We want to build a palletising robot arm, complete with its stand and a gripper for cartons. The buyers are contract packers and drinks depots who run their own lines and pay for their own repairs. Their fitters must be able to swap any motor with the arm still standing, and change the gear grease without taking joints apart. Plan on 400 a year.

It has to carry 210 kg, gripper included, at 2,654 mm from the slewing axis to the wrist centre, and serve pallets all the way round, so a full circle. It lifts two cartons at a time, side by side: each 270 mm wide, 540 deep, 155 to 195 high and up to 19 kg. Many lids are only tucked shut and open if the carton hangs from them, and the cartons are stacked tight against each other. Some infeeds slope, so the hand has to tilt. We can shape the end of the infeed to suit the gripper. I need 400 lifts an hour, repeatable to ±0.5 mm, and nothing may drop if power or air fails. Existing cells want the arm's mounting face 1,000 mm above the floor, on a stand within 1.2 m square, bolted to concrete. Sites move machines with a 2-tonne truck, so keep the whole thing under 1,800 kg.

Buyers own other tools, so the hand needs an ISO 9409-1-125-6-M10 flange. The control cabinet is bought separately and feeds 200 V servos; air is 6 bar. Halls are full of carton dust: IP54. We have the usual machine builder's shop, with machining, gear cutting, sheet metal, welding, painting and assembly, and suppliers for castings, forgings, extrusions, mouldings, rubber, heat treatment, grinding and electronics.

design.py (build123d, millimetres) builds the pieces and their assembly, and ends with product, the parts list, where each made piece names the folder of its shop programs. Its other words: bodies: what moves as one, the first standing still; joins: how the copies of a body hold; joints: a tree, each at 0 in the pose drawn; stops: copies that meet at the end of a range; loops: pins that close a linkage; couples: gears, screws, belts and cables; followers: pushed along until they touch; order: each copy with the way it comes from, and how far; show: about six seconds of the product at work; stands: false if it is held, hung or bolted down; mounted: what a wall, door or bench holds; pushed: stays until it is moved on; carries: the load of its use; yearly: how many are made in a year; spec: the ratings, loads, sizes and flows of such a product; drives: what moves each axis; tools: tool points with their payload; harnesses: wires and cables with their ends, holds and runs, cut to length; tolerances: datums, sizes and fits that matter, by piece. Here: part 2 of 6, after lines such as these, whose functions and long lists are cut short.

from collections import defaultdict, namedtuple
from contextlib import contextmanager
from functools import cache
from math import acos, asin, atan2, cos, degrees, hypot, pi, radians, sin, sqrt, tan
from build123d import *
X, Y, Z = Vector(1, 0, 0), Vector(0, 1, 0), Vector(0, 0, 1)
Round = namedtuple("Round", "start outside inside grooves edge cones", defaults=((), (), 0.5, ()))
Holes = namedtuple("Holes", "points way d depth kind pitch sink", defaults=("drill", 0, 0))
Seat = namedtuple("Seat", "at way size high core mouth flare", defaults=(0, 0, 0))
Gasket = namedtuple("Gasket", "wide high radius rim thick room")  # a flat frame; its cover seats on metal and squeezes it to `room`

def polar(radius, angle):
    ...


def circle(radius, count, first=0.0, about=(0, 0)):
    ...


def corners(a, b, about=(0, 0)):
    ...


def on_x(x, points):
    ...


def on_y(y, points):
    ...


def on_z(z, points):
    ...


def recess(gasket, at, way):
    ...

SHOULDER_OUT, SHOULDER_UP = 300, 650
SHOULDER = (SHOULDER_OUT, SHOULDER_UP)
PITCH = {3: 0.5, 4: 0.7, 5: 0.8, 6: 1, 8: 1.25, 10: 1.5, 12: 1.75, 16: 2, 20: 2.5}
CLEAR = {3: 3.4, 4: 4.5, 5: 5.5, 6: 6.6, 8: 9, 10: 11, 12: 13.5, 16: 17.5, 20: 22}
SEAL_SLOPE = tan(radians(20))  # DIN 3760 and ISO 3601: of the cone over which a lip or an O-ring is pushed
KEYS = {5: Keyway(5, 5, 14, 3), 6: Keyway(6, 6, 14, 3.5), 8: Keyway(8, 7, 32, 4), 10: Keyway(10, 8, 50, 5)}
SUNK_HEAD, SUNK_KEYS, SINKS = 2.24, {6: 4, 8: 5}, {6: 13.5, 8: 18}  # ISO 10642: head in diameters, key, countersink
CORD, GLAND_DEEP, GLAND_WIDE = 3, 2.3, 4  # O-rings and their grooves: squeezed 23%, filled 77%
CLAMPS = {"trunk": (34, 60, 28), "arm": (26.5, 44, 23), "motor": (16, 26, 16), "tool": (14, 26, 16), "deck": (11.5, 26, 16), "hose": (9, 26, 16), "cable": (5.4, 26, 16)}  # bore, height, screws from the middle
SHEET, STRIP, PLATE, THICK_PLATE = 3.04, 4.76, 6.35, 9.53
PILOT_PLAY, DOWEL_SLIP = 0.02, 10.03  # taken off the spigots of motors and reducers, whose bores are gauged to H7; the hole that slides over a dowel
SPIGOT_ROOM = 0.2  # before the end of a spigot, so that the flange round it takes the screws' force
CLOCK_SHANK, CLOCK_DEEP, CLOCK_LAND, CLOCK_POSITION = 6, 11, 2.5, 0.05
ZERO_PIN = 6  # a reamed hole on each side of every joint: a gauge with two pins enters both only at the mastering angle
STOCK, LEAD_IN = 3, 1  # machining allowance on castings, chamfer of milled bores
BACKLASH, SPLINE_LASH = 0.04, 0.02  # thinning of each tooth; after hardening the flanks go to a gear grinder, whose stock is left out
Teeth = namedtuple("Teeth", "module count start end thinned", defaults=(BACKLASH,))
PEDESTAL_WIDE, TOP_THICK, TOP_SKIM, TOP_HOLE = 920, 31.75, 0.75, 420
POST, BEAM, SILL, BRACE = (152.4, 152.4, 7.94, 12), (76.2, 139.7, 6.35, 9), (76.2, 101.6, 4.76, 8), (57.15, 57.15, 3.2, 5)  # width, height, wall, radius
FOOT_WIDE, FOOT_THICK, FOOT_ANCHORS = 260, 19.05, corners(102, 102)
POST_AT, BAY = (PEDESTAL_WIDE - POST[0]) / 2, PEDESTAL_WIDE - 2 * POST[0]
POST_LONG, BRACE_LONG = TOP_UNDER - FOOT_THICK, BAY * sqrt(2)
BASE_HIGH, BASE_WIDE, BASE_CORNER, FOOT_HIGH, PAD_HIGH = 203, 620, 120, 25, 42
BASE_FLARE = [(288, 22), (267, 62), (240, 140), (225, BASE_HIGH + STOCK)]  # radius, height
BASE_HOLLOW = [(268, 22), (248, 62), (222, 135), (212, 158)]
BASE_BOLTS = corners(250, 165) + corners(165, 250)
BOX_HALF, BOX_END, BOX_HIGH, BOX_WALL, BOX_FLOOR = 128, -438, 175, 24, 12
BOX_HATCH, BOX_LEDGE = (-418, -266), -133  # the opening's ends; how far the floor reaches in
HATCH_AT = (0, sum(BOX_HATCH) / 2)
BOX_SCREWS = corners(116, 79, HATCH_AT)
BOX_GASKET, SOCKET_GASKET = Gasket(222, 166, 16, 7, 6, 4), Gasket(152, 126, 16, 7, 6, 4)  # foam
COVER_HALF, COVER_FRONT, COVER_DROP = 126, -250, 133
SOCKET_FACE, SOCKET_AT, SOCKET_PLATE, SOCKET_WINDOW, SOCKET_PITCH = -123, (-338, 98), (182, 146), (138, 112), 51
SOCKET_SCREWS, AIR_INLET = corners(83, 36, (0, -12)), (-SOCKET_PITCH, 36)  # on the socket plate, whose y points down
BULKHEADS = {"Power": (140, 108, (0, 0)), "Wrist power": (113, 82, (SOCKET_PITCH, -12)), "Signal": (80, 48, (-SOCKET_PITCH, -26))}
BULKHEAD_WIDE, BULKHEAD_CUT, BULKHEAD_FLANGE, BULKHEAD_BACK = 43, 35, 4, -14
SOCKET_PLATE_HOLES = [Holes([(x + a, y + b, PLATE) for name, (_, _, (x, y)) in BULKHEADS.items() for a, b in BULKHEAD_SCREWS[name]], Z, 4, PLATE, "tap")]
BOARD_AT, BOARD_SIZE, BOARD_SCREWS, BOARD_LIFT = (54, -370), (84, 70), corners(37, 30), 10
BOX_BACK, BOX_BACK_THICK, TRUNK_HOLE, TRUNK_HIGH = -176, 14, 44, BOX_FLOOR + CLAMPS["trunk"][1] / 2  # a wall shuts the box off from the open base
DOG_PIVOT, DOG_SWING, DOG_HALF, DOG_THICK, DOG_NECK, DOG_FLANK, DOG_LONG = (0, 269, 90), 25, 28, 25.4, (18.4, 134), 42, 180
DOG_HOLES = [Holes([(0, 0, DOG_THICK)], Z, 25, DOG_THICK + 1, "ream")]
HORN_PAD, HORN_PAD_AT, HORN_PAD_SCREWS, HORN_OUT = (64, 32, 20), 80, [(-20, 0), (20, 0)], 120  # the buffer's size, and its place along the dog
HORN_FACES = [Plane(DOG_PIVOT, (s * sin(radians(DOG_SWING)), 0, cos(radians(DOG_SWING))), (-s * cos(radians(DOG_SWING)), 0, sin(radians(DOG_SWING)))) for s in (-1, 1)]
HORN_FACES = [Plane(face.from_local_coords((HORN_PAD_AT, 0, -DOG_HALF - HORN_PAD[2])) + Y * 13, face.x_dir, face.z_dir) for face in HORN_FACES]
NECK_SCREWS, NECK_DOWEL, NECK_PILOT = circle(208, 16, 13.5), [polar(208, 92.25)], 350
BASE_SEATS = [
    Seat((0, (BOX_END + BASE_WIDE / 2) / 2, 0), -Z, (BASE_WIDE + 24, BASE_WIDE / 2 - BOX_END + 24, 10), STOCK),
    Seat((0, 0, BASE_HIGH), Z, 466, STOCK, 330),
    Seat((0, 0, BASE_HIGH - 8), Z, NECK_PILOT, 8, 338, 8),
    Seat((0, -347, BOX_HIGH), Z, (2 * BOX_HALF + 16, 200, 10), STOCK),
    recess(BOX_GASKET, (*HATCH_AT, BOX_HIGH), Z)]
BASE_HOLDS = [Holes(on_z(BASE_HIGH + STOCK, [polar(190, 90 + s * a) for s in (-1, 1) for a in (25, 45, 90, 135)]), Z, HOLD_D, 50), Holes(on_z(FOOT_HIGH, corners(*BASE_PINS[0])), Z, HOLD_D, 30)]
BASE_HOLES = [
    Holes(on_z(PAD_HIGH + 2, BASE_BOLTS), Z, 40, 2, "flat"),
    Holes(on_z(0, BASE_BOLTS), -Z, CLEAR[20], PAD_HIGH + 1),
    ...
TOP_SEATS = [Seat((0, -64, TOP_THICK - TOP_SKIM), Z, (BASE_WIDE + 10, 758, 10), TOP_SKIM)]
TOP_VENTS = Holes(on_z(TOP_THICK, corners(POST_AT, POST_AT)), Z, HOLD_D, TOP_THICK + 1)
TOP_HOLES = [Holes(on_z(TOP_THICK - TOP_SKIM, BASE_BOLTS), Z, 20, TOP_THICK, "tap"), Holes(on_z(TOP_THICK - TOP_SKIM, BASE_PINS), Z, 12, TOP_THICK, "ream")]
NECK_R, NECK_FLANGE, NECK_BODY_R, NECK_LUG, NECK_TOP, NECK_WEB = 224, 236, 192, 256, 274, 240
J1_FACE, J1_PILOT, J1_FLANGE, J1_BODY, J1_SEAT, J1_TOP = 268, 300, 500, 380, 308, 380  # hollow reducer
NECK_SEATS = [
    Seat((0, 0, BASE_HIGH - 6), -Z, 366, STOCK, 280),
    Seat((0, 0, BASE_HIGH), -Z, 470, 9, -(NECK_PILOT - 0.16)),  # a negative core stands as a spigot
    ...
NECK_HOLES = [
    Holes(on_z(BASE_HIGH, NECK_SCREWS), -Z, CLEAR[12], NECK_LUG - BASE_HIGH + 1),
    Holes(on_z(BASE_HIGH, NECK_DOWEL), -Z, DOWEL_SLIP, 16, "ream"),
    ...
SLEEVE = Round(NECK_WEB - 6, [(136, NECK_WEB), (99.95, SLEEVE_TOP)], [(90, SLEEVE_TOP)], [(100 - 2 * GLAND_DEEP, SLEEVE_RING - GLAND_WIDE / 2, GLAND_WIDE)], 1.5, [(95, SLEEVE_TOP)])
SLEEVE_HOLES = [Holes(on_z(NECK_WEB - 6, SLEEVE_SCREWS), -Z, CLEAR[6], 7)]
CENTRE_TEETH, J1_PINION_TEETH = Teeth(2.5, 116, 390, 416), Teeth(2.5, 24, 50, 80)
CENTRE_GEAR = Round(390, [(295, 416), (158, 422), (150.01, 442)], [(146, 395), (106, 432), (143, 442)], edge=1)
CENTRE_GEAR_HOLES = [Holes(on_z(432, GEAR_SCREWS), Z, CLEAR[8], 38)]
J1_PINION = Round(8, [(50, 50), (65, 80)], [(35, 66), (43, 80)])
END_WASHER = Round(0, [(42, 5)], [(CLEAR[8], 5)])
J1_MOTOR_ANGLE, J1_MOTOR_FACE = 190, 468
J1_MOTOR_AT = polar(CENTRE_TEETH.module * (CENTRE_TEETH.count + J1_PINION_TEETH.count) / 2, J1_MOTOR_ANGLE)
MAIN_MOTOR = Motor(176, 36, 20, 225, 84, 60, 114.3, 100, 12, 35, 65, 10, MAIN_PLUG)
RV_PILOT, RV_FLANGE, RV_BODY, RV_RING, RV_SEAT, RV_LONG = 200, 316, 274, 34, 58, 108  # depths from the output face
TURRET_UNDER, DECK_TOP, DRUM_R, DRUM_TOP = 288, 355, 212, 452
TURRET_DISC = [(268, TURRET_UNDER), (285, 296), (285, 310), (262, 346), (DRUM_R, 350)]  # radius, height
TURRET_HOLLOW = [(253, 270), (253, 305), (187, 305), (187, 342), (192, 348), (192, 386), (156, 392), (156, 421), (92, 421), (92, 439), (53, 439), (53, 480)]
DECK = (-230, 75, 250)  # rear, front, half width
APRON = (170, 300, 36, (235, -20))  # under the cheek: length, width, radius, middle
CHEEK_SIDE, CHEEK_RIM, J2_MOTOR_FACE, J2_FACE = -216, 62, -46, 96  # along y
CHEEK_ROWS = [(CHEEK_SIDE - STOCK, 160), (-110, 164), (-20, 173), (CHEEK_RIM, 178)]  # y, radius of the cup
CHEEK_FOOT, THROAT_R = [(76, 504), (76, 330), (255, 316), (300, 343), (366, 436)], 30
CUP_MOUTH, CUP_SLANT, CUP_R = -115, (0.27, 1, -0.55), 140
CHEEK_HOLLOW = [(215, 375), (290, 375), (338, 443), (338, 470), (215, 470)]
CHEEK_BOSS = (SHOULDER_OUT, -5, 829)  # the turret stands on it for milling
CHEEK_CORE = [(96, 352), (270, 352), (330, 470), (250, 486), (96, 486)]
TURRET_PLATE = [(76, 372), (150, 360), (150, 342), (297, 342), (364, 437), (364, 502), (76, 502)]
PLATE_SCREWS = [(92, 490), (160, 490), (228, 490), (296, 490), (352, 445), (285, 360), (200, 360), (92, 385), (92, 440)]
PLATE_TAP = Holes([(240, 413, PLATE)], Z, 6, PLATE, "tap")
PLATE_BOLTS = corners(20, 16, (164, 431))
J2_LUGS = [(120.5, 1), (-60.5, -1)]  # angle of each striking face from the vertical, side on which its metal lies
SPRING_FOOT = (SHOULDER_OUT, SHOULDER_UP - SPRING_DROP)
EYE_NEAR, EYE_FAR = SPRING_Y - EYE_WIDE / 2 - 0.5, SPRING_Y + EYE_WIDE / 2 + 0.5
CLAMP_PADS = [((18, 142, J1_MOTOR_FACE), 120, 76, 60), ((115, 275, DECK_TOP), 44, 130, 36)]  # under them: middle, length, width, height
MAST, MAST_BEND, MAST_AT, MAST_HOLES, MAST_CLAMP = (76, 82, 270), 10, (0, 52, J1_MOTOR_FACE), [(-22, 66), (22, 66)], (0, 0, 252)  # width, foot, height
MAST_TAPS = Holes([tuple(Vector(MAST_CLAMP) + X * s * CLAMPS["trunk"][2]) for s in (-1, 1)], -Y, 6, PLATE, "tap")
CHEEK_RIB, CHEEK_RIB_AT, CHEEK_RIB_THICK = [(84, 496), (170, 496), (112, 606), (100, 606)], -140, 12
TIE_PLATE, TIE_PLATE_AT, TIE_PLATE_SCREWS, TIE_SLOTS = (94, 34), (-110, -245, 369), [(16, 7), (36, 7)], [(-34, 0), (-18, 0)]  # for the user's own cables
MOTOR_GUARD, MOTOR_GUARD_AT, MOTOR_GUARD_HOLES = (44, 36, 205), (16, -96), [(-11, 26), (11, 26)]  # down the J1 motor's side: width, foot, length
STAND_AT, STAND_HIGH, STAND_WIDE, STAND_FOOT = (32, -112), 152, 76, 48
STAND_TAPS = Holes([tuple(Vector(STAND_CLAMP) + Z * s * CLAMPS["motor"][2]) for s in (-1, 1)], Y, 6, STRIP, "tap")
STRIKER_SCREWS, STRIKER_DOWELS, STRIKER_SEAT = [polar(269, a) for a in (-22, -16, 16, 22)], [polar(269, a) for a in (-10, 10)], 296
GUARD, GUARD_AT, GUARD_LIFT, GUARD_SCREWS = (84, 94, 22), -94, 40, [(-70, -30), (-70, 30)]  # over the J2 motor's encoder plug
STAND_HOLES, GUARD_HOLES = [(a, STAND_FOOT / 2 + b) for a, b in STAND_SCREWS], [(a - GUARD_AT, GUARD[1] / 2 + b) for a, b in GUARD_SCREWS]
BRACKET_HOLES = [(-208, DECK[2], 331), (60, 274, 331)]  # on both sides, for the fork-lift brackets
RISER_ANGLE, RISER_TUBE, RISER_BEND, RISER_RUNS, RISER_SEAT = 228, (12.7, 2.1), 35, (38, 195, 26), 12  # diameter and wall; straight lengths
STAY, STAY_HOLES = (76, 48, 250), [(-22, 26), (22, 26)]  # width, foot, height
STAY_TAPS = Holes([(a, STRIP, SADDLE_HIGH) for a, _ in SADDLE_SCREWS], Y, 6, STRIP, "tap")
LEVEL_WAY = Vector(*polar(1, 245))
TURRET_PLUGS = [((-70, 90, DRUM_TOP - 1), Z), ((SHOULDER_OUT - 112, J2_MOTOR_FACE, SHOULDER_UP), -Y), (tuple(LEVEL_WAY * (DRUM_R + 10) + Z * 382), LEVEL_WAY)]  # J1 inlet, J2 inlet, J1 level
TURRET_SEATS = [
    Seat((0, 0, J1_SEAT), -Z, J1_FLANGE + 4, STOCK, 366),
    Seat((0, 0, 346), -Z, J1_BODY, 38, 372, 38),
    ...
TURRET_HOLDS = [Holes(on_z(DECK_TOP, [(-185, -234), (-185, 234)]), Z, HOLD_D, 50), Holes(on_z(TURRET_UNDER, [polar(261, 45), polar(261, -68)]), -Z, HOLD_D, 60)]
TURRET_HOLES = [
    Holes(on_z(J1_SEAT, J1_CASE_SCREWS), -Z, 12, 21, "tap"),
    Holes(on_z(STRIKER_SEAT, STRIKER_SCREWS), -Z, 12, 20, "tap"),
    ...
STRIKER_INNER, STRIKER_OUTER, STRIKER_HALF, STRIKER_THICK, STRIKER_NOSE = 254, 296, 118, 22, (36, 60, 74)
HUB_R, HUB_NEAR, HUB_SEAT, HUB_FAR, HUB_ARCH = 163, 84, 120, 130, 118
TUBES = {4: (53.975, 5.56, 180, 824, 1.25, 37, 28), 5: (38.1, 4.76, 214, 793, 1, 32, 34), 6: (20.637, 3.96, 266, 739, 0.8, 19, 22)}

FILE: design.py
SPLINE_PLAY, SPLINE_TIP, SPLINE_ROOT, UNDERCUT = 0.5, 1.15, 1.1, 4  # end play; depths of the inner teeth in modules; run-out for the cutter and its chips
# Each inner tube's front end runs in the next on a bush, the outer one in the drum's collar, so the wrist's splines find them, one after the other
GUIDE_BUSHES = {axis: Round(TUBES[axis][3] - 40, [(d, TUBES[axis][3] - 25)], [(TUBES[axis][0] - 0.1, TUBES[axis][3] - 25)], edge=0.6) for axis, d in ((5, 42.3), (6, 28))}

# ---------------------------------------------------------------- wrist; lengths from its centre
WRIST_FACE, WRIST_FLANGE, WRIST_FLANGE_R, WRIST_PILOT, NECK_TUBE_R, WRIST_HUB_R = 219, 201, 86, 100, 45, 70
WRIST_NEAR, WRIST_FAR, WRIST_SPIGOT = -62, 65, 5 - SPIGOT_ROOM
WRIST_FLAT = (-210, 3 - WRIST_FLANGE_R, 0)
WRIST_SCREWS, WRIST_DOWEL, J5_CASE_SCREWS, J5_COVER_SCREWS = circle(72, 16, 11.25), [(0, 76)], circle(116, 16, 11.25), circle(99, 12, 15)
J5_CIRCLE = circle(57, 18, 10)  # 16 screws at 55 kN pass 5,000 N m on a greasy face, and a pin clocks it
J5_DOWEL, J5_CARRIER_SCREWS = J5_CIRCLE[:1], J5_CIRCLE[1:8] + J5_CIRCLE[9:]
J5_PIN_SEAT = Holes(on_y(WRIST_NEAR, J5_DOWEL), -Y, 10.5, 4.5, "flat")  # sinks the pin, so that the fork's ring passes over it
WRIST_SEATS = [
    Seat((-WRIST_FACE - WRIST_SPIGOT, 0, 0), -X, 116, STOCK, 56),
    Seat((-WRIST_FACE, 0, 0), -X, 190, 8, -(WRIST_PILOT - PILOT_PLAY)),
    Seat((-118, 0, 0), -X, 71.99, WRIST_FACE + WRIST_SPIGOT - 118, 64, WRIST_FACE + WRIST_SPIGOT - 118),
    Seat((0, WRIST_NEAR, 0), -Y, 150, STOCK, 74),
    Seat(WRIST_FLAT, -Y, (32, 70, 10), 3),
    Seat((0, WRIST_NEAR + 24, 0), -Y, 90, 24, 82, 24),
    Seat((0, WRIST_FAR, 0), Y, 150, STOCK, 62),
    Seat((0, 48, 0), Y, 78, 17, 70, 17)]
WRIST_BACKS = [Seat((-WRIST_FLANGE, 0, 0), X, 190, STOCK, -125)]
WRIST_HOLES = [
    Holes(on_x(-WRIST_FACE, WRIST_SCREWS), -X, CLEAR[10], WRIST_FACE - WRIST_FLANGE + 2),
    Holes(on_x(-WRIST_FACE, WRIST_DOWEL), -X, CLOCK_SHANK, CLOCK_DEEP, "ream"),
    J5_PIN_SEAT,
    Holes(on_y(WRIST_NEAR + J5_PIN_SEAT.depth, J5_DOWEL), -Y, CLOCK_SHANK, CLOCK_DEEP, "ream"),
    Holes([WRIST_FLAT], -Y, ZERO_PIN, 10, "ream"),
    Holes([(0, 36, WRIST_HUB_R)], Z, ZERO_PIN, 10, "ream"),
    Holes(on_y(WRIST_NEAR, J5_CARRIER_SCREWS), -Y, 10, 16.5, "tap")]
Mitre = namedtuple("Mitre", "module count face hub_d back bore key")
LARGE_MITRE, SMALL_MITRE = Mitre(2.5, 32, 11, 58, 58, 45, 6), Mitre(2.5, 20, 9, 28, 36, 15, 5)  # back: from the cone's apex
MITRE_CLIP, MITRE_GROOVE = 19.7, (14.3, 19.6, 1.1)  # each mitre gear is keyed, and held by a circlip
LARGE_MITRE_SEAT, LARGE_MITRE_CLIP, LARGE_MITRE_GROOVE = LARGE_MITRE.bore + 0.01, 32.7, (42.5, 32.6, 1.85)
J5_SHAFT = Round(29.2, [(LARGE_MITRE_SEAT, 58), (49.5, 116), (50.01, 130), (56, 212), (50.01, 224), (40, 260), (34, 372), (29.3, 384), (34, 418)],
                 [(30, 56), (26, 59), (23, 62), (20, 413), (22.99, 418)], [(31.4, 40.7, 1.3), LARGE_MITRE_GROOVE], cones=[(34, 260)])
J6_SHAFT = Round(18, [(14.99, 36), (17.005, 426), (13, 438), (16.8, 460)], (), [MITRE_GROOVE, (16.2, 56, 1.1)], 0.3, [(14.8, 426)])
CHEEK_NEAR, CHEEK_FLOOR, CHEEK_FAR, CHEEK_R = 67, 86, 120, 64
CARTRIDGE_D, CARTRIDGE_RING, CARTRIDGE_TOP, SPUR_NEAR, SPUR_FAR = 62, 76, 92, 98, 114
CROSS_SHAFT = Round(18, [(14.99, 36), (17.005, SPUR_NEAR), (14.99, SPUR_FAR + 3)], (), [MITRE_GROOVE, (14.3, SPUR_FAR, 1.1)], 0.3)
MITRE_KEY_AT, SPUR_KEY_AT, J5_KEY_AT, J6_KEY_AT = 28.5, (SPUR_NEAR + SPUR_FAR) / 2, 48, 37.5
SPACER = Round(0, [(19.5, 6)], [(17.1, 6)], edge=0.2)  # ground to length at assembly, to set mesh and end play; a closed DIN 472 ring of 30 passes over it
CARTRIDGE = Round(42, [(60, CHEEK_NEAR), (CARTRIDGE_D - 0.04, CHEEK_FLOOR), (94, CARTRIDGE_TOP)], [(29.995, CARTRIDGE_TOP)],
                  [(31.4, 49, 1.3), (31.4, CARTRIDGE_TOP - 8.3, 1.3), (CARTRIDGE_D - 2 * GLAND_DEEP, CARTRIDGE_RING - GLAND_WIDE / 2, GLAND_WIDE)], cones=[(56, 42)])
CARTRIDGE_FLATS, CARTRIDGE_SCREWS = 64, corners(36, 15)
CARTRIDGE_HOLES = [Holes(on_z(CARTRIDGE_TOP, CARTRIDGE_SCREWS), Z, CLEAR[5], 7)]
SPUR_TEETH, IDLER_FLOOR = Teeth(2, 27, SPUR_NEAR, SPUR_FAR), SPUR_FAR - 2
SPUR_GEAR = Round(SPUR_NEAR, [(58, SPUR_FAR)], [(15, SPUR_FAR)])
IDLER = Round(SPUR_NEAR - 3.5, [(40, SPUR_NEAR), (58, SPUR_FAR)], [(29.99, IDLER_FLOOR), (26, SPUR_FAR)], [(31.4, SPUR_NEAR - 1.3, 1.3)])
IDLER_PIN = Round(CHEEK_NEAR + 0.5, [(16.04, CHEEK_FLOOR), (20, SPUR_NEAR), (17, CHEEK_FAR - 0.5)], (), [(16.2, IDLER_FLOOR, 1.1)], 0.3)  # the cover keeps it in
SPUR_STEP = SPUR_TEETH.module * SPUR_TEETH.count
RING_R, RING_FACE, RING_INNER, J5_PILOT, J5_COVER_FACE = 128, -105, -68, 200, -142
FORK_FOOT, FORK_HALF, FORK_CORNER_R, J6_PILOT, J6_FACE = -147, 96, 118, 130, -219
FORK_ROOF = [(FORK_HALF, -112), (62, -55)]
J5_SWING = 130
J6_CASE_SCREWS, FLANGE_SCREWS = corners(84, 63) + corners(63, 84), circle(52, 12, 15)
GEAR_COVER_SCREWS = [(s * x, z) for s in (-1, 1) for x, z in ((24, 48), (58, -6), (58, -60), (58, -114))]
GEAR_COVER_HOLES = [Holes([(30, -SPUR_STEP - 24, PLATE)], Z, 10, PLATE, "tap", 1), Holes(on_z(PLATE, GEAR_COVER_SCREWS), Z, CLEAR[5], 8)]  # the first lets the grease out
CLAMP_PAD_HOLES = [Holes(on_z(THICK_PLATE, circle(CLAMPS["tool"][2], 2, 90)), Z, 6, THICK_PLATE, "tap")]
GEAR_POCKET, WRIST_GASKET = (98, 174, 12), Gasket(104, 180, 15, 10, 2, 1.6)
FORK_SEATS = [
    Seat((0, RING_FACE, 0), -Y, 2 * RING_R + 10, STOCK, 184),
    Seat((0, RING_INNER + 1, 0), -Y, J5_PILOT, 38, 192, 38),
    Seat((0, CHEEK_FAR, -43), Y, (150, 230, 10), STOCK),
    Seat((0, CHEEK_FLOOR, -SPUR_STEP), Y, GEAR_POCKET, CHEEK_FAR - CHEEK_FLOOR),
    recess(WRIST_GASKET, (0, CHEEK_FAR, -SPUR_STEP), Y),
    *[Seat((0, y, z), Y, CARTRIDGE_D, CHEEK_FLOOR - y, 48, CHEEK_FLOOR - y) for y, z in ((CHEEK_NEAR - 1, 0), (12, -2 * SPUR_STEP))],
    Seat((0, 5, FORK_FOOT), -Z, (212, 234, 10), STOCK),
    Seat((0, 0, FORK_FOOT + 4.5), -Z, J6_PILOT, 4.5, 54, 4.5)]
FORK_HOLES = [
    Holes(on_y(RING_FACE, J5_CASE_SCREWS), -Y, 10, 19, "tap"),
    Holes([(0, -86, RING_R)], Z, ZERO_PIN, 10, "ream"),
    Holes([(0, -FORK_HALF - 7, -137)], -Y, ZERO_PIN, 10, "ream"),
    Holes(on_y(CHEEK_FAR, GEAR_COVER_SCREWS), Y, 5, 10, "tap"),
    Holes(on_y(CHEEK_FLOOR, [(a, b - drop) for drop in (0, 2 * SPUR_STEP) for a, b in CARTRIDGE_SCREWS]), Y, 5, 11, "tap"),
    Holes(on_y(CHEEK_FLOOR, [(0, -SPUR_STEP)]), Y, 16, CHEEK_FLOOR - CHEEK_NEAR + 1, "ream"),
    Holes(on_z(FORK_FOOT, J6_CASE_SCREWS), -Z, 10, 18, "tap")]
J5_COVER = Round(0, [(208, 6), (186, 30)], [(174, 23), (0, 30)], edge=1.5)
J5_COVER_HOLES = [Holes(on_z(0, J5_COVER_SCREWS), -Z, CLEAR[5], 7)]
J5_COVER_PLUG = Holes([(-60, -8, J5_COVER.outside[-1][1])], Z, 10, 7, "tap", 1)  # grease inlet
TOOL_FLANGE = Round(-4, [(180, 13), (159.97, 21)], [(160, 0), (50, 13), (80, 21)], edge=0.8)  # ISO 9409-1-125-6-M10
TOOL_SCREWS, TOOL_DOWEL, FLANGE_DOWEL = circle(62.5, 6, 30), [(62.5, 0)], [(-62.5, 0)]
J6_OUTLET = ((0, -84, 68), -Y)  # lets the grease out of the J6 reducer
FLANGE_ZERO = Holes([(0, 90, 6)], Y, ZERO_PIN, 10, "ream")
TOOL_FLANGE_HOLES = [Holes(on_z(21, FLANGE_SCREWS), Z, CLEAR[10], 22), Holes(on_z(21, FLANGE_SCREWS), Z, 17, 11, "flat"),
                     Holes(on_z(21, TOOL_SCREWS), Z, 10, 21, "tap"), Holes(on_z(21, TOOL_DOWEL), Z, 10, 22, "ream"), Holes(on_z(0, FLANGE_DOWEL), -Z, CLOCK_SHANK, CLOCK_DEEP, "ream")]

# ---------------------------------------------------------------- gripper; heights from the tool flange's face
PLATE_TOP, PLATE_THICK, RIB_THICK = -88, 15.88, 12.7
PLATE_UNDER = PLATE_TOP - PLATE_THICK
PLATE_QUARTER = [(52, 300), (92, 432), (195, 432), (245, 398)]
HUB_SCREWS, HUB_DOWELS = circle(84, 8, 22.5), [polar(84, 0), polar(84, 135)]  # a round dowel and a diamond pin
GRIPPER_HUB = Round(PLATE_TOP, [(186, 5)], [(148, -16), (40, 0), (160.06, 5)], edge=1)
GRIPPER_HUB_HOLES = [Holes(on_z(0, TOOL_SCREWS), Z, CLEAR[10], 17), Holes(on_z(0, TOOL_DOWEL), Z, DOWEL_SLIP, 17, "ream"), Holes(on_z(PLATE_TOP, HUB_SCREWS), -Z, 8, 18, "tap"),
                     Holes(on_z(PLATE_TOP, HUB_DOWELS[:1]), -Z, 10, 11, "ream"), Holes(on_z(PLATE_TOP, HUB_DOWELS[1:]), -Z, CLOCK_SHANK, CLOCK_DEEP, "ream")]
SPINE_THICK, SPINE_HALF, SPINE_X, SPINE_SCREWS = 19.05, [(350, 0), (350, 48), (338, 60), (290, 60), (255, 46)], 148, [-320, -190, -60, 60, 190, 320]
SPINE_EYES, SPINE_HOLES = [(-312, 36), (312, 36)], [Holes([(y, 0, SPINE_THICK / 2) for y in SPINE_SCREWS], -Y, 8, 15, "tap")]
RIB_PITCH, RAIL_HIGH, RAIL_LONG, RAIL_AT = 104, 40, 580, -119
RAIL_X, RAIL_SCREWS = 2 * RIB_PITCH, [60 * k + 30 for k in range(-5, 5)]
RAIL_SECTION = [(11.5, 0), (11.5, 8), (8.3, 11), (8.3, 14), (11.5, 17), (11.5, 22)]
SLIDE_TOP, SLIDE_NEAR, SLIDE_FAR, SLIDE_BAR = PLATE_UNDER - RAIL_HIGH, -320, -10, 38
CARRIAGES, CARRIAGE_SCREWS = corners(RAIL_X, 80, (0, -178)), corners(17.5, 17.5)
# Two cartons of 19 kg, 270 wide and 540 deep, lie against the stripper. The tines reach 318 under them, 48 past their centre of gravity,
# so they stay on with the presses open
FORK_BACK, FORK_AHEAD = 105, 215  # travel from where the forks stand
FORK_STROKE = FORK_BACK + FORK_AHEAD
CYLINDER_CAP, PISTON = 25, 20  # lengths in all three cylinders
PROXIMITY, PROXIMITY_AT = Round(-46, [(12, 24), (8, 38)]), (0, -284)  # sees a screw head on the slide when the forks are back
PROXIMITY_TARGET = (0, PROXIMITY_AT[1] + FORK_BACK)
SWITCH, FORK_SWITCH, PRESS_SWITCH = (26, 6, 5), (29.5, 0, -20 - FORK_STROKE), (22, 0, -56)  # in the cylinders' slots: forks under, press on a carton
# side view of a fork: the arm under the slide, the leg, and the tine
FORK_OUTLINE = [(0, 0), (264, 0), (264, -70), (90, -70), (52, -112), (52, -285), (62, -312), (62, -408), (388, -408), (388, -414), (60, -448), (0, -448)]
FORK_SCREWS = [20, 100, 170, 232]
FORK_TINE_HOLES = [Holes(on_z(RIB_THICK, [(a, -RIB_THICK / 2) for a in FORK_SCREWS] + [(36 + 38 * k, -43) for k in range(6)]), Z, CLEAR[6], RIB_THICK + 1)]
GUSSET_NEAR, GUSSET_LONG, NOSE_TOP = -410, 370, -215
GUSSET_OUTLINE = [(0, 0), (254, 0), (254, NOSE_TOP), (GUSSET_LONG, NOSE_TOP), (GUSSET_LONG, -435), (225, -435), (0, -174)]
GUSSET_WINDOWS, NOSE_HOLES = [(60, -132), (116, -215), (180, -132), (200, -290), (273, -276)], [(348, -241 - 26 * k) for k in range(4)]
GUSSET_SCREWS, STRIPPER_SCREWS, NOSE_SCREWS = [20, 90, 160, 230], [-254, -332, -410], [274, 303, 332]
GUSSET_HOLES = [Holes([(a, 0, RIB_THICK / 2) for a in GUSSET_SCREWS], Y, 6, 15, "tap"), Holes([(GUSSET_LONG, b, RIB_THICK / 2) for b in STRIPPER_SCREWS], X, 6, 13, "tap"),
                Holes([(a, NOSE_TOP, RIB_THICK / 2) for a in NOSE_SCREWS], Y, 6, 16, "tap"), Holes(on_z(RIB_THICK, [(40, -17), (64, -17), *NOSE_HOLES]), Z, CLEAR[6], RIB_THICK + 1)]
STRIPPER, STRIPPER_TOP = (530, 236), -200
STRIPPER_HOLES = [Holes([(s * RIB_PITCH, b, STRIP) for s in (-1, 1) for b in STRIPPER_SCREWS], Z, CLEAR[6], STRIP + 1, sink=SINKS[6])]
# The fork cylinder is flat, with an oval piston, so that the slide passes under it
CYLINDER_FACE, CYLINDER_DROP, CYLINDER_SCREWS, CYLINDER_SECTION, OVAL_PISTON, CYLINDER_NOSE = 116, 22, corners(20, 7.5), (62, 30), (57.5, 24), 22
FORK_PORTS = [(CYLINDER_SECTION[0] / 2 + 12, 0, z) for z in (-13, 13 - 2 * CYLINDER_CAP - PISTON - FORK_STROKE)]
MOUNT, MOUNT_SCREWS = (95.25, 38, 15.875), (-38, 38)
MOUNT_HOLES = [Holes(on_z(MOUNT[2], [(a, b - CYLINDER_DROP) for a, b in CYLINDER_SCREWS]), Z, CLEAR[6], 17), Holes(on_z(MOUNT[2], [(0, -CYLINDER_DROP)]), Z, CYLINDER_NOSE + 0.5, 17),
               Holes([(a, 0, MOUNT[2] / 2) for a in MOUNT_SCREWS], Y, 8, 15, "tap")]
LUG, LUG_SCREWS = (64, 28.575, 22.225), (-16, 16)
ROD_THREAD, ROD_PITCH, ROD_NUT = (30, 54), 1.25, 6  # M12, from the front face with the rod drawn in
LUG_AT = CYLINDER_FACE - ROD_THREAD[0] - ROD_NUT - 2 - FORK_AHEAD - LUG[2] / 2
LUG_HOLES = [Holes(on_z(LUG[2], [(0, RAIL_HIGH - CYLINDER_DROP)]), Z, 12, LUG[2], "tap", ROD_PITCH), Holes([(a, 0, LUG[2] / 2) for a in LUG_SCREWS], -Y, 8, 13, "tap")]
SLIDE_HOLES = [Holes(on_z(0, [(x + a, y + b) for x, y in CARRIAGES for a, b in CARRIAGE_SCREWS]), Z, CLEAR[6], 14), Holes(on_z(0, [(a, LUG_AT) for a in LUG_SCREWS]), Z, CLEAR[8], 14),
               Holes(on_z(0, [PROXIMITY_TARGET]), Z, 8, RIB_THICK, "tap"),
               *[Holes([(mid + s * (RIB_PITCH - RIB_THICK) / 2, SLIDE_NEAR + a, -RIB_THICK / 2) for mid in (-RAIL_X, 0, RAIL_X) for a in FORK_SCREWS], X * s, 6, 13, "tap") for s in (-1, 1)]]
VALVE_AT, VALVE_SCREWS, GRIPPER_CLAMP = (200, 250), [(0, -62), (0, 62)], (40, 150)
HOSE_HOLES = [(104, 133), (112, 392), (-104, 345)]
PLATE_HOLES = [
    Holes(on_z(0, HUB_SCREWS + [(s * SPINE_X, y) for s in (-1, 1) for y in SPINE_SCREWS] + [(a, CYLINDER_FACE - MOUNT[2] / 2) for a in MOUNT_SCREWS]), -Z, CLEAR[8], 17),
    Holes(on_z(0, HUB_DOWELS), -Z, DOWEL_SLIP, 17, "ream"),
    Holes(on_z(0, [PROXIMITY_AT]), -Z, 12, PLATE_THICK, "tap", 1),
    Holes(on_z(0, [(s * RIB_PITCH, GUSSET_NEAR + a) for s in (-1, 1) for a in GUSSET_SCREWS]), -Z, CLEAR[6], 17),
    Holes(on_z(0, [(s * RAIL_X, RAIL_AT + a) for s in (-1, 1) for a in RAIL_SCREWS] + [(VALVE_AT[0] + a, VALVE_AT[1] + b) for a, b in VALVE_SCREWS]), -Z, 6, PLATE_THICK, "tap"),
    Holes(on_z(0, circle(CLAMPS["hose"][2], 2, 90, GRIPPER_CLAMP)), -Z, 6, PLATE_THICK, "tap")]
VALVE_ROWS, VALVE_INLET, VALVE_SOCKET = (-30, 0, 30), (-18, -66, 26), (18, -66, 26)
VALVE_INPUTS, VALVE_OUTLETS = [(x, 58, 28) for x in (24, 8, -8, -24)], [(s * 10, y, 72) for y in VALVE_ROWS for s in (-1, 1)]
# A deck on the gussets' noses carries two presses. Each pad lies across both cartons, over the tines, and two rods take its side load off the cylinder.
PRESS_AT, PRESS_STROKE, PRESS_SQUARE, PRESS_SCREWS = {"right": 100, "left": 175}, 50, 54, corners(19, 19)  # for cartons 155 to 195 high
PRESS_ELBOWS, PRESS_PORT_WAY = [(PRESS_SQUARE / 2 + 12, s * 12, -13) for s in (-1, 1)], Vector(0, *polar(1, -30))  # swivel elbows keep the hoses off the rods
PRESS_PORTS = [tuple(Vector(elbow) + PRESS_PORT_WAY * 12) for elbow in PRESS_ELBOWS]
PRESS_DECK_THICK, PRESS_DECK_HALF, PRESS_DECK_UNDER = 19.05, [(64, -46), (64, -152), (120, -152), (120, 212)], PLATE_UNDER + NOSE_TOP  # the middle forks run in between its tails
DECK_TONGUE, DECK_CLAMP = [(-20, 212), (-20, 290), (-76, 290), (-76, 212)], (-48, 272)  # holds the hoses beyond the slide's reach
PRESS_GUIDES, ROD_BUSH = [(-85, 0), (85, 0)], Round(-13, [(22.03, 0), (28, 3)], [(16, 3)], edge=0.4)
PRESS_DECK_SCREWS = [(s * RIB_PITCH, GUSSET_NEAR + a) for s in (-1, 1) for a in NOSE_SCREWS]
PRESS_DECK_HOLES = [Holes(on_z(PRESS_DECK_THICK, PRESS_DECK_SCREWS + [(a, y + b) for y in PRESS_AT.values() for a, b in PRESS_SCREWS]), Z, CLEAR[6], 20),
                    Holes(on_z(PRESS_DECK_THICK, circle(CLAMPS["deck"][2], 2, 0, DECK_CLAMP)), Z, 6, 10, "tap"),
                    Holes([(0, y, PRESS_DECK_THICK) for y in PRESS_AT.values()], Z, 18, 20), Holes([(x, y, PRESS_DECK_THICK) for y in PRESS_AT.values() for x, _ in PRESS_GUIDES], Z, 22, 20, "ream")]
GUIDE_ROD, GUIDE_ROD_HOLES = Round(0, [(15.97, 122), (25, 164)]), [Holes([(0, 0, 0)], -Z, 8, 14, "tap")]
PRESS_PAD, PAD_GAP, PAD_FACING, PAD_FACINGS = (400, 60), 8, Gasket(100, 56, 8, 0, 12, 9), [(-148, 0), (148, 0)]
PRESS_PAD_HOLES = [Holes(on_z(RIB_THICK, [(0, 0), *PRESS_GUIDES]), Z, CLEAR[8], RIB_THICK + 1, sink=SINKS[8])]


# ================================================================ features that many pieces share
def facing(at, way, x_dir=None):
    """A plane at a point, looking along `way`."""
    return Plane(origin=at, x_dir=x_dir or (X if abs(way.X) < 1e-6 else Z.cross(way) * way.X / abs(way.X)), z_dir=way)


def side(y):
    """The plane at y on which sketches are drawn as (x, z); it looks toward -y."""
    return Plane.XZ.offset(-y)


def outline(plane, points, radius=0):
    with BuildSketch(plane) as sketch:
        area = sum(a[0] * b[1] - a[1] * b[0] for a, b in zip(points, [*points[1:], points[0]]))
        Polygon(*(points if area > 0 else points[::-1]), align=None)
        if radius:
            fillet(sketch.vertices(), radius)
    return sketch.sketch


def discs(plane, d, points=((0, 0),), bore=0):
    with BuildSketch(plane) as sketch:
        with Locations(*points):
            Circle(d / 2)
            if bore:
                Circle(bore / 2, mode=Mode.SUBTRACT)
    return sketch.sketch


def panel(plane, wide, high, radius=0, at=(0, 0)):
    return outline(plane, corners(wide / 2, high / 2, at), radius)


def hexagon(plane, across):
    return outline(plane, circle(across / sqrt(3), 6))


def contour(start, steps, edge, inside=False, cones=()):
    """(radius, z) along one side of a turned piece, with a chamfer or a cone on every outer corner."""
    out, way, z0, least = [], -1 if inside else 1, start, {z: d / 2 for d, z in cones}
    for k, (d, z1) in enumerate(steps):
        r = d / 2
        near = [way * (r - steps[j][0] / 2) if 0 <= j < len(steps) else 2 * edge for j in (k - 1, k + 1)]
        for z, drop, ahead in zip((z0, z1), near, (1, -1)):
            deep = long = min(edge, drop) if drop > 0 and d else 0
            if deep and z in least:
                deep, long = r - least[z], (r - least[z]) / SEAL_SLOPE
            out += [(r - way * deep, z), (r, z + ahead * long)][::ahead]
        z0 = z1
    return [p for p, q in zip(out, [None, *out]) if q is None or hypot(p[0] - q[0], p[1] - q[1]) > 1e-6]


def is_inner(shape, groove):
    """Whether a groove lies in the bore."""
    outer, bore = (next((d for d, z in steps if z > groove[1]), 0) for steps in (shape.outside, shape.inside))
    return groove[0] - bore < outer - groove[0]


def half_section(shape):
    """The sketch that a turned piece is revolved from."""
    end = shape.outside[-1][1]
    bore = contour(shape.start, shape.inside or [(0, end)], shape.edge, inside=True)
    body = outline(Plane.XY, contour(shape.start, shape.outside, shape.edge, cones=shape.cones) + bore[::-1])
    with BuildSketch(Plane.XZ) as sketch:
        add(body)
        for groove in shape.grooves:
            with Locations((groove[0] / 2, groove[1])):
                Rectangle(5, groove[2], align=(Align.MAX if is_inner(shape, groove) else Align.MIN, Align.MIN), mode=Mode.SUBTRACT)
    return sketch.sketch


def hole_depths(holes):
    """Drill's diameter, its depth, and the depth of the tap or reamer that follows."""
    pitch = holes.pitch or PITCH.get(holes.d, 0)
    if holes.kind == "tap":
        return round(holes.d - pitch + 0.01, 1), holes.depth + 4.5 * pitch + 0.5, holes.depth + 3 * pitch
    if holes.kind == "ream":
        return round(holes.d) - (0.2 if holes.d <= 13 else 0.5), holes.depth, holes.depth
    return holes.d, holes.depth, holes.depth


def drilled(*patterns):
    """Cuts patterns of holes from the part that is being built."""
    tools = []
    for holes in patterns:
        core, deep, full = hole_depths(holes)
        tip = 0 if holes.kind == "flat" else 0.3 * core
        steps = [(holes.d / 2, -full)] + [(core / 2, -z) for z in sorted({full, deep}) if core < holes.d]
        mouth = [(holes.sink / 2, 0), (holes.d / 2, (holes.d - holes.sink) / 2)] if holes.sink else [(holes.d / 2, 0)]
        tool = Solid.revolve(outline(Plane.XZ, [(0, 0), *mouth, *steps, (0, -deep - tip)]).face(), 360, Axis.Z)
        tools += [tool.moved(facing(at, holes.way).location) for at in holes.points]
    add(tools, mode=Mode.SUBTRACT)


def milled(*seats):
    """Cuts faces, bores and spigots from the part that is being built."""
    for seat in seats:
        plane = facing(seat.at, seat.way)
        if isinstance(seat.size, tuple):
            extrude(panel(plane, *seat.size), seat.high + 0.5, dir=seat.way, mode=Mode.SUBTRACT)
            continue
        r, spigot, top = seat.size / 2, max(-seat.core / 2, 0), seat.high + 0.5
        wall = [(r, seat.mouth - LEAD_IN), (r + LEAD_IN, seat.mouth), (r, seat.mouth)] if seat.mouth else []
        section = outline(Plane(plane.origin, plane.x_dir, -plane.y_dir), [(spigot, 0), (r, 0), *wall, (r + seat.flare * top, top), (spigot, top)])
        revolve(section, Axis(seat.at, seat.way), mode=Mode.SUBTRACT)

def flank(module, count, radius, thinned):
    """Half the angle that an involute tooth of 20 degrees covers at a radius."""
    pitch_r, pressure = module * count / 2, radians(20)
    roll = acos(min(1, pitch_r * cos(pressure) / radius))
    return degrees((pi * module / 2 - thinned) / (2 * pitch_r) + tan(pressure) - pressure - tan(roll) + roll)


def toothed(plane, module, count, thinned, tip=1.0, root=1.25):
    """The outline of a spur gear or spline, with a tooth on +x."""
    r = module * count / 2
    radii = (r - root * module, r, r + tip * module)
    rise, fall, then = ([polar(q, step * 360 / count + s * flank(module, count, q, thinned)) for q in radii] for step, s in ((0, -1), (0, 1), (1, -1)))
    with BuildLine() as tooth:
        ThreePointArc(*rise)
        Line(rise[2], fall[2])
        ThreePointArc(*fall[::-1])
        Line(fall[0], then[0])
    with BuildSketch(plane) as sketch:
        make_face([edge.rotate(Axis.Z, k * 360 / count) for k in range(count) for edge in tooth.edges()])
    return sketch.sketch


def tooth_gaps(teeth):
    """What the hob takes from a blank."""
    wheel = toothed(Plane.XY, teeth.module, teeth.count, teeth.thinned, tip=1.05)
    with BuildSketch(Plane.XY.offset(teeth.start)) as sketch:
        Circle(teeth.module * (teeth.count / 2 + 2))
        add(wheel, mode=Mode.SUBTRACT)
    return sketch.sketch


def hobbed(teeth):
    extrude(tooth_gaps(teeth), teeth.end - teeth.start, dir=Z, mode=Mode.SUBTRACT)


def spline(axis, end):
    """The spline of one wrist axis on a shaft that ends at z = end."""
    module, count, long = TUBES[axis][4:]
    return Teeth(module, count, end - long, end, SPLINE_LASH)


def keyway_reach(bore, width):
    return bore / 2 + KEYS[width].height - KEYS[width].depth + 0.3


def broached(bore, width, start, end):
    """Cuts a hub's keyway, on +x."""
    reach = keyway_reach(bore, width)
    extrude(panel(Plane.XY.offset(start), reach, width, at=(reach / 2, 0)), end - start, dir=Z, mode=Mode.SUBTRACT)


def key_plane(shaft, width, z):
    """The floor of a shaft's keyseat, on +x."""
    return Plane((shaft / 2 - KEYS[width].depth, 0, z), Z, X)


def key_shape(plane, width):
    with BuildSketch(plane) as sketch:
        SlotOverall(KEYS[width].length, width)
    return sketch.sketch


def keyseated(shaft, width, z):
    extrude(key_shape(key_plane(shaft, width, z), width), KEYS[width].height, dir=X, mode=Mode.SUBTRACT)


def gland(z, bore, way):
    """Cuts the groove for an O-ring into a face that looks along way * z."""
    extrude(discs(Plane.XY.offset(z), bore + CORD + GLAND_WIDE, bore=bore + CORD - GLAND_WIDE), GLAND_DEEP, dir=-Z * way, mode=Mode.SUBTRACT)


def bored(z0, z1, d, points=((0, 0),)):
    """Cuts plain holes along z in the part that is being built."""
    extrude(discs(Plane.XY.offset(min(z0, z1)), d, points), abs(z1 - z0), dir=Z, mode=Mode.SUBTRACT)


def grease_port(mouth, way, deep):
    """Cuts a spot face, an M10 x 1 port and its passage in a bought unit."""
    for d, far in ((15, 4), (10, -10), (4, -deep)):
        extrude(discs(facing(mouth, way), d), far, mode=Mode.SUBTRACT)


# ================================================================ pedestal
def box_section(size):
    wide, high, wall, radius = size
    with BuildSketch() as sketch:
        RectangleRounded(wide, high, radius)
        RectangleRounded(wide - 2 * wall, high - 2 * wall, radius - wall, mode=Mode.SUBTRACT)
    return sketch.sketch


def make_post():
    with BuildPart() as post:
        extrude(box_section(POST), POST_LONG)
    return post.part


def make_beam():
    with BuildPart() as beam:
        extrude(box_section(BEAM), BAY / 2, both=True)
    return beam.part


def make_sill():
    with BuildPart() as sill:
        extrude(box_section(SILL), BAY / 2, both=True)
    return sill.part


def make_brace():
    with BuildPart() as brace:
        extrude(box_section(BRACE), BRACE_LONG, both=True)
        for s in (-1, 1):
            split(bisect_by=Plane((0, 0, s * BRACE_LONG / 2), z_dir=(s, 0, -s)))
    return brace.part


def make_half_brace():
    with BuildPart() as brace:
        add(make_brace())
        split(bisect_by=Plane.XY.offset(BRACE[0] / 2))
    return brace.part


def make_foot():
    with BuildPart() as foot:
        extrude(panel(Plane.XY, FOOT_WIDE, FOOT_WIDE, 15), FOOT_THICK)
        with Locations(*FOOT_ANCHORS, (0, 0)):  # the middle hole vents the post
            Hole(12)
    return foot.part


def make_pedestal_top():
    with BuildPart() as top:
        extrude(panel(Plane.XY, PEDESTAL_WIDE, PEDESTAL_WIDE, POST[3]), TOP_THICK)
        Hole(TOP_HOLE / 2)
        milled(*TOP_SEATS)
        drilled(TOP_VENTS, *TOP_HOLES)
    return top.part


# ================================================================ base
def flared(points, low, high, last=()):
    """Half a section whose wall runs through the points."""
    with BuildSketch(Plane.XZ) as sketch:
        with BuildLine():
            Spline(*points)
            Polyline(points[-1], *last, (0, high), (0, low), (points[0][0] + 1, low), points[0])
        make_face()
    return sketch.sketch


@cache
def base_outside():
    half, cut, parting = BASE_WIDE / 2, BASE_WIDE / 2 - BASE_CORNER, Plane.XY.offset(-STOCK)
    with BuildPart() as base:
        revolve(flared(BASE_FLARE, -STOCK, BASE_HIGH + STOCK))
        extrude(outline(parting, sorted(corners(half, cut) + corners(cut, half), key=lambda p: atan2(p[1], p[0])), 30), FOOT_HIGH + STOCK, taper=2)
        with BuildSketch(Plane.XY.offset(FOOT_HIGH)):  # pads under the bolts
            with PolarLocations(hypot(*BASE_BOLTS[0]) - 18, 4, 45):
                RectangleRounded(90, 186, 28)
        extrude(amount=PAD_HIGH + 2 - FOOT_HIGH, taper=12)
        extrude(panel(parting, 2 * BOX_HALF, -BOX_END, 10, (0, BOX_END / 2)), BOX_HIGH + 2 * STOCK, taper=1.2)  # connector box
        fillet(base.edges(Select.NEW), 6)
        low, high = (HORN_FACES[1].from_local_coords((s * (HORN_PAD[0] / 2 + 4), 0)) for s in (-1, 1))
        horn = [(low.X, FOOT_HIGH - 5), (low.X, low.Z), (high.X, high.Z), (HORN_OUT, high.Z), (HORN_OUT, FOOT_HIGH - 5)]
        for s in (-1, 1):
            extrude(outline(side(DOG_PIVOT[1] + 30), [(s * x, z) for x, z in horn], 4), 110)
    return base.part


@cache
def base_casting():
    inner = 2 * (BOX_HALF - BOX_WALL)
    with BuildPart() as room:
        revolve(flared(BASE_HOLLOW, -20, BASE_HIGH + 20, [(172, 166), (172, BASE_HIGH + 20)]))
        extrude(panel(Plane.XY.offset(BOX_FLOOR), inner, 240, 10, (0, BOX_LEDGE - 120)), -40, mode=Mode.SUBTRACT)  # ledge for the cable clamp
        extrude(panel(side(BOX_LEDGE), inner, 138, 10, (0, BOX_FLOOR + 69)), BOX_LEDGE - BOX_HATCH[0])
        extrude(panel(Plane.XY.offset(100), inner, BOX_HATCH[1] - BOX_HATCH[0], 10, HATCH_AT), 100)
        extrude(panel(Plane.YZ.offset(-90), *SOCKET_WINDOW, 10, SOCKET_AT), -60)
        extrude(panel(Plane.YZ.offset(SOCKET_FACE), SOCKET_PLATE[0] + 4, SOCKET_PLATE[1] + 4, 10, SOCKET_AT), -20)
        extrude(panel(side(BOX_BACK), BASE_WIDE, 2 * BASE_HIGH), BOX_BACK_THICK, mode=Mode.SUBTRACT)
        extrude(panel(side(BOX_BACK), BASE_WIDE, 40, at=(0, BOX_FLOOR - 20)), 120, mode=Mode.SUBTRACT)
        extrude(discs(side(BOX_BACK), TRUNK_HOLE, [(0, TRUNK_HIGH)]), BOX_BACK_THICK)
        extrude(discs(side(DOG_PIVOT[1]), 56, [DOG_PIVOT[::2]]), 82, mode=Mode.SUBTRACT)
    with BuildPart() as base:
        add(base_outside())
        extrude(discs(side(DOG_PIVOT[1]), 56, [DOG_PIVOT[::2]]), 30)  # boss for the dog
        add(room.part, mode=Mode.SUBTRACT)
        seat = recess(SOCKET_GASKET, (SOCKET_FACE, *SOCKET_AT), -X)
        extrude(panel(facing(seat.at, seat.way), *seat.size), seat.high, mode=Mode.SUBTRACT)
    return base.part


def make_base():
    with BuildPart() as base:
        add(base_casting())
        milled(*BASE_SEATS)
        drilled(*BASE_HOLDS, *BASE_HOLES)
    return base.part


def angle_section(plane, first, second, thick, radius=None):
    """A strip bent once, as a rule to a radius of its thickness: its legs run along +x and +y from the outer corner at the origin."""
    radius = radius or thick
    with BuildSketch(plane) as sketch:
        Polygon((0, 0), (first, 0), (first, thick), (thick, thick), (thick, second), (0, second), align=None)
        fillet(sketch.vertices().sort_by_distance((thick, thick))[0], radius)
        fillet(sketch.vertices().sort_by_distance((0, 0))[0], radius + thick)
    return sketch.sketch


COVER_CORNER = BOX_END - SHEET - 1
COVER_HOLES = [(x, y - COVER_CORNER) for x, y in BOX_SCREWS]


def make_box_cover():
    with BuildPart() as cover:
        extrude(angle_section(Plane.YZ, COVER_FRONT - COVER_CORNER, COVER_DROP, SHEET), COVER_HALF, both=True)
        bored(0, SHEET, CLEAR[6], COVER_HOLES)
    return cover.part


def make_socket_plate():
    with BuildPart() as plate:
        extrude(panel(Plane.XY, *SOCKET_PLATE, 10), PLATE)
        for _, cut, at in BULKHEADS.values():
            extrude(panel(Plane.XY, BULKHEAD_CUT, cut, 3, at), PLATE, mode=Mode.SUBTRACT)
        for d, points in ((CLEAR[6], SOCKET_SCREWS), (16.5, [AIR_INLET])):
            with Locations(*points):
                Hole(d / 2)
        drilled(*SOCKET_PLATE_HOLES)
    return plate.part


def flat_gasket(size):
    with BuildPart() as gasket:
        extrude(panel(Plane.XY, *size[:3]), size.thick)
        extrude(panel(Plane.XY, size.wide - 2 * size.rim, size.high - 2 * size.rim, size.radius - size.rim), size.thick, mode=Mode.SUBTRACT)
    return gasket.part


def make_box_gasket():
    return flat_gasket(BOX_GASKET)


def make_socket_gasket():
    return flat_gasket(SOCKET_GASKET)


def make_j1_dog():
    """Its head flares, so that the flank that takes the blow stands upright when it lies on a buffer."""
    corner = (DOG_NECK[0] + DOG_FLANK * tan(radians(DOG_SWING)), DOG_NECK[1] + DOG_FLANK)
    half = [(12, -DOG_HALF), (DOG_HALF, -12), (DOG_HALF, HORN_PAD_AT + HORN_PAD[0] / 2), DOG_NECK, corner, (12, DOG_LONG)]
    with BuildPart() as dog:
        extrude(outline(Plane.XY, half + [(-x, y) for x, y in half[::-1]], 3), DOG_THICK)
        drilled(*DOG_HOLES)
    return dog.part


def make_encoder_board():
    with BuildPart() as board:
        extrude(panel(Plane.XY, *BOARD_SIZE), 1.6)
        with Locations(*BOARD_SCREWS):
            Hole(1.6)
    return board.part


# ================================================================ J1
@cache
def neck_ring_casting():
    low, top, parting = BASE_HIGH - 6 - STOCK, NECK_TOP + STOCK, BASE_HIGH - STOCK
    section = [(46, NECK_WEB - STOCK), (142, NECK_WEB - STOCK), (150, NECK_WEB - 11), (152, low), (177.5, low), (178, parting), (NECK_R, parting), (NECK_R - 1, NECK_FLANGE - 3),
               (NECK_R - 4, NECK_FLANGE), (NECK_BODY_R + 1, NECK_FLANGE), (NECK_BODY_R, top), (147, top), (146.5, J1_FACE + STOCK), (47.5, J1_FACE + STOCK)]
    with BuildPart() as ring:
        revolve(outline(Plane.XZ, section, 2.5))
        with BuildSketch(Plane.XY.offset(NECK_FLANGE - 4)):  # a lug under each screw
            with PolarLocations(203, len(NECK_SCREWS), degrees(atan2(*NECK_SCREWS[0][::-1]))):
                RectangleRounded(38, 26, 6)
        extrude(amount=NECK_LUG + 6 - NECK_FLANGE, taper=2)
        fillet(ring.edges(Select.NEW), 2)
    return ring.part


def make_neck_ring():
    with BuildPart() as ring:
        add(neck_ring_casting())
        milled(*NECK_SEATS)
        drilled(*NECK_HOLES)
    return ring.part


def make_cable_sleeve():
    with BuildPart() as sleeve:
        revolve(half_section(SLEEVE))
        drilled(*SLEEVE_HOLES)
    return sleeve.part


def make_centre_gear():
    with BuildPart() as gear:
        revolve(half_section(CENTRE_GEAR))
        drilled(*CENTRE_GEAR_HOLES)
        hobbed(CENTRE_TEETH)
    return gear.part


def make_end_washer():
    with BuildPart() as washer:
        revolve(half_section(END_WASHER))
    return washer.part


def make_j1_pinion():
    with BuildPart() as pinion:
        revolve(half_section(J1_PINION))
        broached(MAIN_MOTOR.shaft_d, MAIN_MOTOR.key, J1_PINION.start, J1_PINION_TEETH.end)
        hobbed(J1_PINION_TEETH)
    return pinion.part


# ================================================================ turret
def cheek_section(y, radius):
    """The cup round the J2 motor, flowing into the foot that stands on the deck."""
    hub, top, front, reach = Vector(SHOULDER), CHEEK_FOOT[0][1], CHEEK_FOOT[-1][0], radius + THROAT_R
    behind = Vector(hub.X - sqrt(reach**2 - (hub.Y - top - THROAT_R) ** 2), top + THROAT_R)
    ahead = Vector(front + THROAT_R, hub.Y - sqrt(reach**2 - (front + THROAT_R - hub.X) ** 2))
    first, last = (hub + (centre - hub) * radius / reach for centre in (ahead, behind))
    with BuildSketch(side(y)) as sketch:
        with BuildLine():
            foot = FilletPolyline((behind.X, top), *CHEEK_FOOT, (front, ahead.Y), radius=14)
            RadiusArc(foot @ 1, first, THROAT_R)
            ThreePointArc(first, hub + Y * radius, last)
            RadiusArc(last, foot @ 0, THROAT_R)
        make_face()
    return sketch.sketch


def stop_lug(plane, about, angle, hand, inner, outer, tip=6, root=30):
    """A lug whose striking face lies along the radius at `angle`; it covers `tip` and `root` degrees to the side `hand`."""
    spots = [(inner, 0), (outer, 0), (outer, tip), (inner, root)]
    return outline(plane, [circle(r, 1, angle + hand * turn, about)[0] for r, turn in spots], 5)


@cache
def turret_casting():
    with BuildPart() as cheek:
        loft([cheek_section(*row) for row in CHEEK_ROWS])
        mouth = Plane((SHOULDER_OUT, CUP_MOUTH, SHOULDER_UP), z_dir=CUP_SLANT)
        above = extrude(panel(Plane.XY.offset(506), 600, 600, at=(SHOULDER_OUT, 0)), 400, mode=Mode.PRIVATE)
        add(above.split(mouth, Keep.BOTTOM), mode=Mode.SUBTRACT)
        extrude(discs(side(CHEEK_RIM), 340, [SHOULDER]), CHEEK_RIM - HUB_NEAR + 3)  # lip round the reducer
        for angle, hand in J2_LUGS:
            extrude(stop_lug(side(CHEEK_RIM - 2), SHOULDER, 90 - angle, -hand, 166, 246), 38)
        extrude(discs(side(CHEEK_RIM - 20), 88, [SPRING_FOOT]), CHEEK_RIM - 20 - EYE_NEAR - STOCK)  # boss for the gas spring's pin
        fillet(cheek.edges(Select.NEW), 6)
        extrude(discs(Plane(CHEEK_BOSS), 40), -20)
        extrude(outline(side(30), CHEEK_CORE, 12), -4 - CHEEK_SIDE, mode=Mode.SUBTRACT)
    with BuildPart() as deck:
        extrude(panel(Plane.XY.offset(J1_SEAT), DECK[1] - DECK[0], 2 * DECK[2], 10, ((DECK[0] + DECK[1]) / 2, 0)), DECK_TOP - J1_SEAT)
        fillet(deck.edges().group_by(Axis.Z)[-1], 2)
    with BuildPart() as turret:
        with BuildSketch(Plane.XZ) as drum:
            Polygon((0, TURRET_UNDER), *TURRET_DISC, (DRUM_R, DRUM_TOP), (84, DRUM_TOP), (78, 462), (0, 462), align=None)
            fillet(drum.vertices().sort_by_distance((DRUM_R, DRUM_TOP))[0], 36)
            fillet(drum.vertices().sort_by_distance(TURRET_DISC[-1])[0], 4)
        revolve()
        add(deck.part)
        loft([panel(Plane.XY.offset(z), wide, wide, radius, J1_MOTOR_AT) for z, wide, radius in ((340, 110, 50), (400, 136, 56), (445, 176, 24), (J1_MOTOR_FACE + STOCK, 176, 22))], ruled=True)
        for (x, y, z), long, wide, high in CLAMP_PADS:
            extrude(panel(Plane.XY.offset(z + STOCK), long, wide, 8, (x, y)), -high)
        extrude(panel(Plane(TIE_PLATE_AT), 40, 20, 6, (26, 7)), DECK_TOP - TIE_PLATE_AT[2] - 1)
        extrude(panel(Plane.XY.offset(STRIKER_SEAT - STOCK), *APRON), 40)
        extrude(panel(side(0), 46, 44, 5, BRACKET_HOLES[1][::2]), BRACKET_HOLES[1][1], both=True)
        extrude(panel(Plane(TURRET_PLUGS[2][0], Z.cross(LEVEL_WAY), LEVEL_WAY), 48, 50, 6, (0, -9)), -16)  # block round the level plug
        extrude(outline(side(CHEEK_RIB_AT), CHEEK_RIB, 4), CHEEK_RIB_THICK)
        add(cheek.part)
        revolve(outline(Plane.XZ, [(0, TURRET_HOLLOW[0][1]), *TURRET_HOLLOW, (0, TURRET_HOLLOW[-1][1])]), mode=Mode.SUBTRACT)
        extrude(discs(Plane.XY.offset(382), 78, [J1_MOTOR_AT]), 100, mode=Mode.SUBTRACT)  # room for the pinion
        seat = J2_FACE - RV_SEAT
        cup = [(0, -240), (CUP_R + 4, -240), (CUP_R - 4, J2_MOTOR_FACE - 13), (CUP_R - 14, J2_MOTOR_FACE - STOCK), (52, J2_MOTOR_FACE - STOCK), (52, -15), (139, -15), (139, 8),
               (134, 12), (134, seat + STOCK), (161, seat + STOCK), (161, 90), (0, 90)]
        revolve(outline(Plane((SHOULDER_OUT, 0, SHOULDER_UP)), cup), Axis((SHOULDER_OUT, 0, SHOULDER_UP), Y), mode=Mode.SUBTRACT)
        extrude(outline(side(30), CHEEK_HOLLOW, 12), 270, mode=Mode.SUBTRACT)
        extrude(panel(Plane.YZ.offset(270), 104, 52, 14, (-60, 402)), 120, mode=Mode.SUBTRACT)  # window in the front
    return turret.part


def make_turret():
    with BuildPart() as turret:
        add(turret_casting())
        milled(*TURRET_SEATS)
        drilled(*TURRET_HOLDS, *TURRET_HOLES)
    return turret.part


def make_turret_plate():
    with BuildPart() as plate:
        extrude(outline(Plane.XY, TURRET_PLATE, 8), PLATE)
        for d, points in ((CLEAR[6], PLATE_SCREWS), (CLEAR[12], PLATE_BOLTS)):
            with Locations(*points):
                Hole(d / 2)
        drilled(PLATE_TAP)
    return plate.part


def make_cable_stand():
    with BuildPart() as stand:
        extrude(angle_section(Plane.YZ, STAND_FOOT, STAND_HIGH, STRIP), STAND_WIDE / 2, both=True)
        bored(0, STRIP, CLEAR[6], STAND_HOLES)
        drilled(STAND_TAPS)
    return stand.part


def make_trunk_mast():
    with BuildPart() as mast:
        extrude(angle_section(Plane.YZ, *MAST[1:], PLATE, MAST_BEND), MAST[0] / 2, both=True)
        bored(0, PLATE, CLEAR[6], MAST_HOLES)
        drilled(MAST_TAPS)
    return mast.part


def make_tie_plate():
    with BuildPart() as plate:
        extrude(panel(Plane.XY, *TIE_PLATE, 5), SHEET)
        bored(0, SHEET, CLEAR[6], TIE_PLATE_SCREWS)
        for at in TIE_SLOTS:
            extrude(panel(Plane.XY, 5, 14, 2, at), SHEET, mode=Mode.SUBTRACT)
    return plate.part


def make_motor_guard():
    with BuildPart() as guard:
        extrude(angle_section(Plane.YZ, *MOTOR_GUARD[1:], SHEET), MOTOR_GUARD[0] / 2, both=True)
        bored(0, SHEET, CLEAR[6], MOTOR_GUARD_HOLES)
    return guard.part


def make_plug_guard():
    with BuildPart() as guard:
        extrude(angle_section(Plane.YZ, *GUARD[1:], SHEET), GUARD[0] / 2, both=True)
        bored(0, SHEET, CLEAR[6], GUARD_HOLES)
    return guard.part


def make_grease_riser():
    """Takes up the J1 grease as it warms; it starts along +x and rises along +z."""
    out, rise, back = RISER_RUNS
    with BuildPart() as riser:
        with BuildLine(Plane.XZ) as path:
            FilletPolyline((0, 0), (out + RISER_BEND, 0), (out + RISER_BEND, rise + 2 * RISER_BEND), (out - back, rise + 2 * RISER_BEND), radius=RISER_BEND)
        sweep(discs(Plane.YZ, RISER_TUBE[0], bore=RISER_TUBE[0] - 2 * RISER_TUBE[1]), path.wire())
    return riser.part


def make_riser_stay():
    with BuildPart() as stay:
        extrude(angle_section(Plane.YZ, *STAY[1:], STRIP), STAY[0] / 2, both=True)
        bored(0, STRIP, CLEAR[6], STAY_HOLES)
        drilled(STAY_TAPS)
    return stay.part


@cache
def j1_striker_casting():
    with BuildPart() as striker:
        with BuildSketch(Plane.XY.offset(STOCK)) as shoe:
            Circle(STRIKER_OUTER)
            Circle(STRIKER_INNER, mode=Mode.SUBTRACT)
            Rectangle(STRIKER_OUTER + 1, 2 * STRIKER_HALF, align=(Align.MIN, Align.CENTER), mode=Mode.INTERSECT)
            fillet(shoe.vertices(), 4)
        extrude(amount=-STRIKER_THICK - STOCK, taper=1.5)
        extrude(panel(Plane.XY, *STRIKER_NOSE[:2], 5, ((STRIKER_INNER + STRIKER_OUTER) / 2 - 0.5, 0)), -STRIKER_NOSE[2], taper=1.5)
        fillet(striker.edges(Select.NEW), 2)
    return striker.part
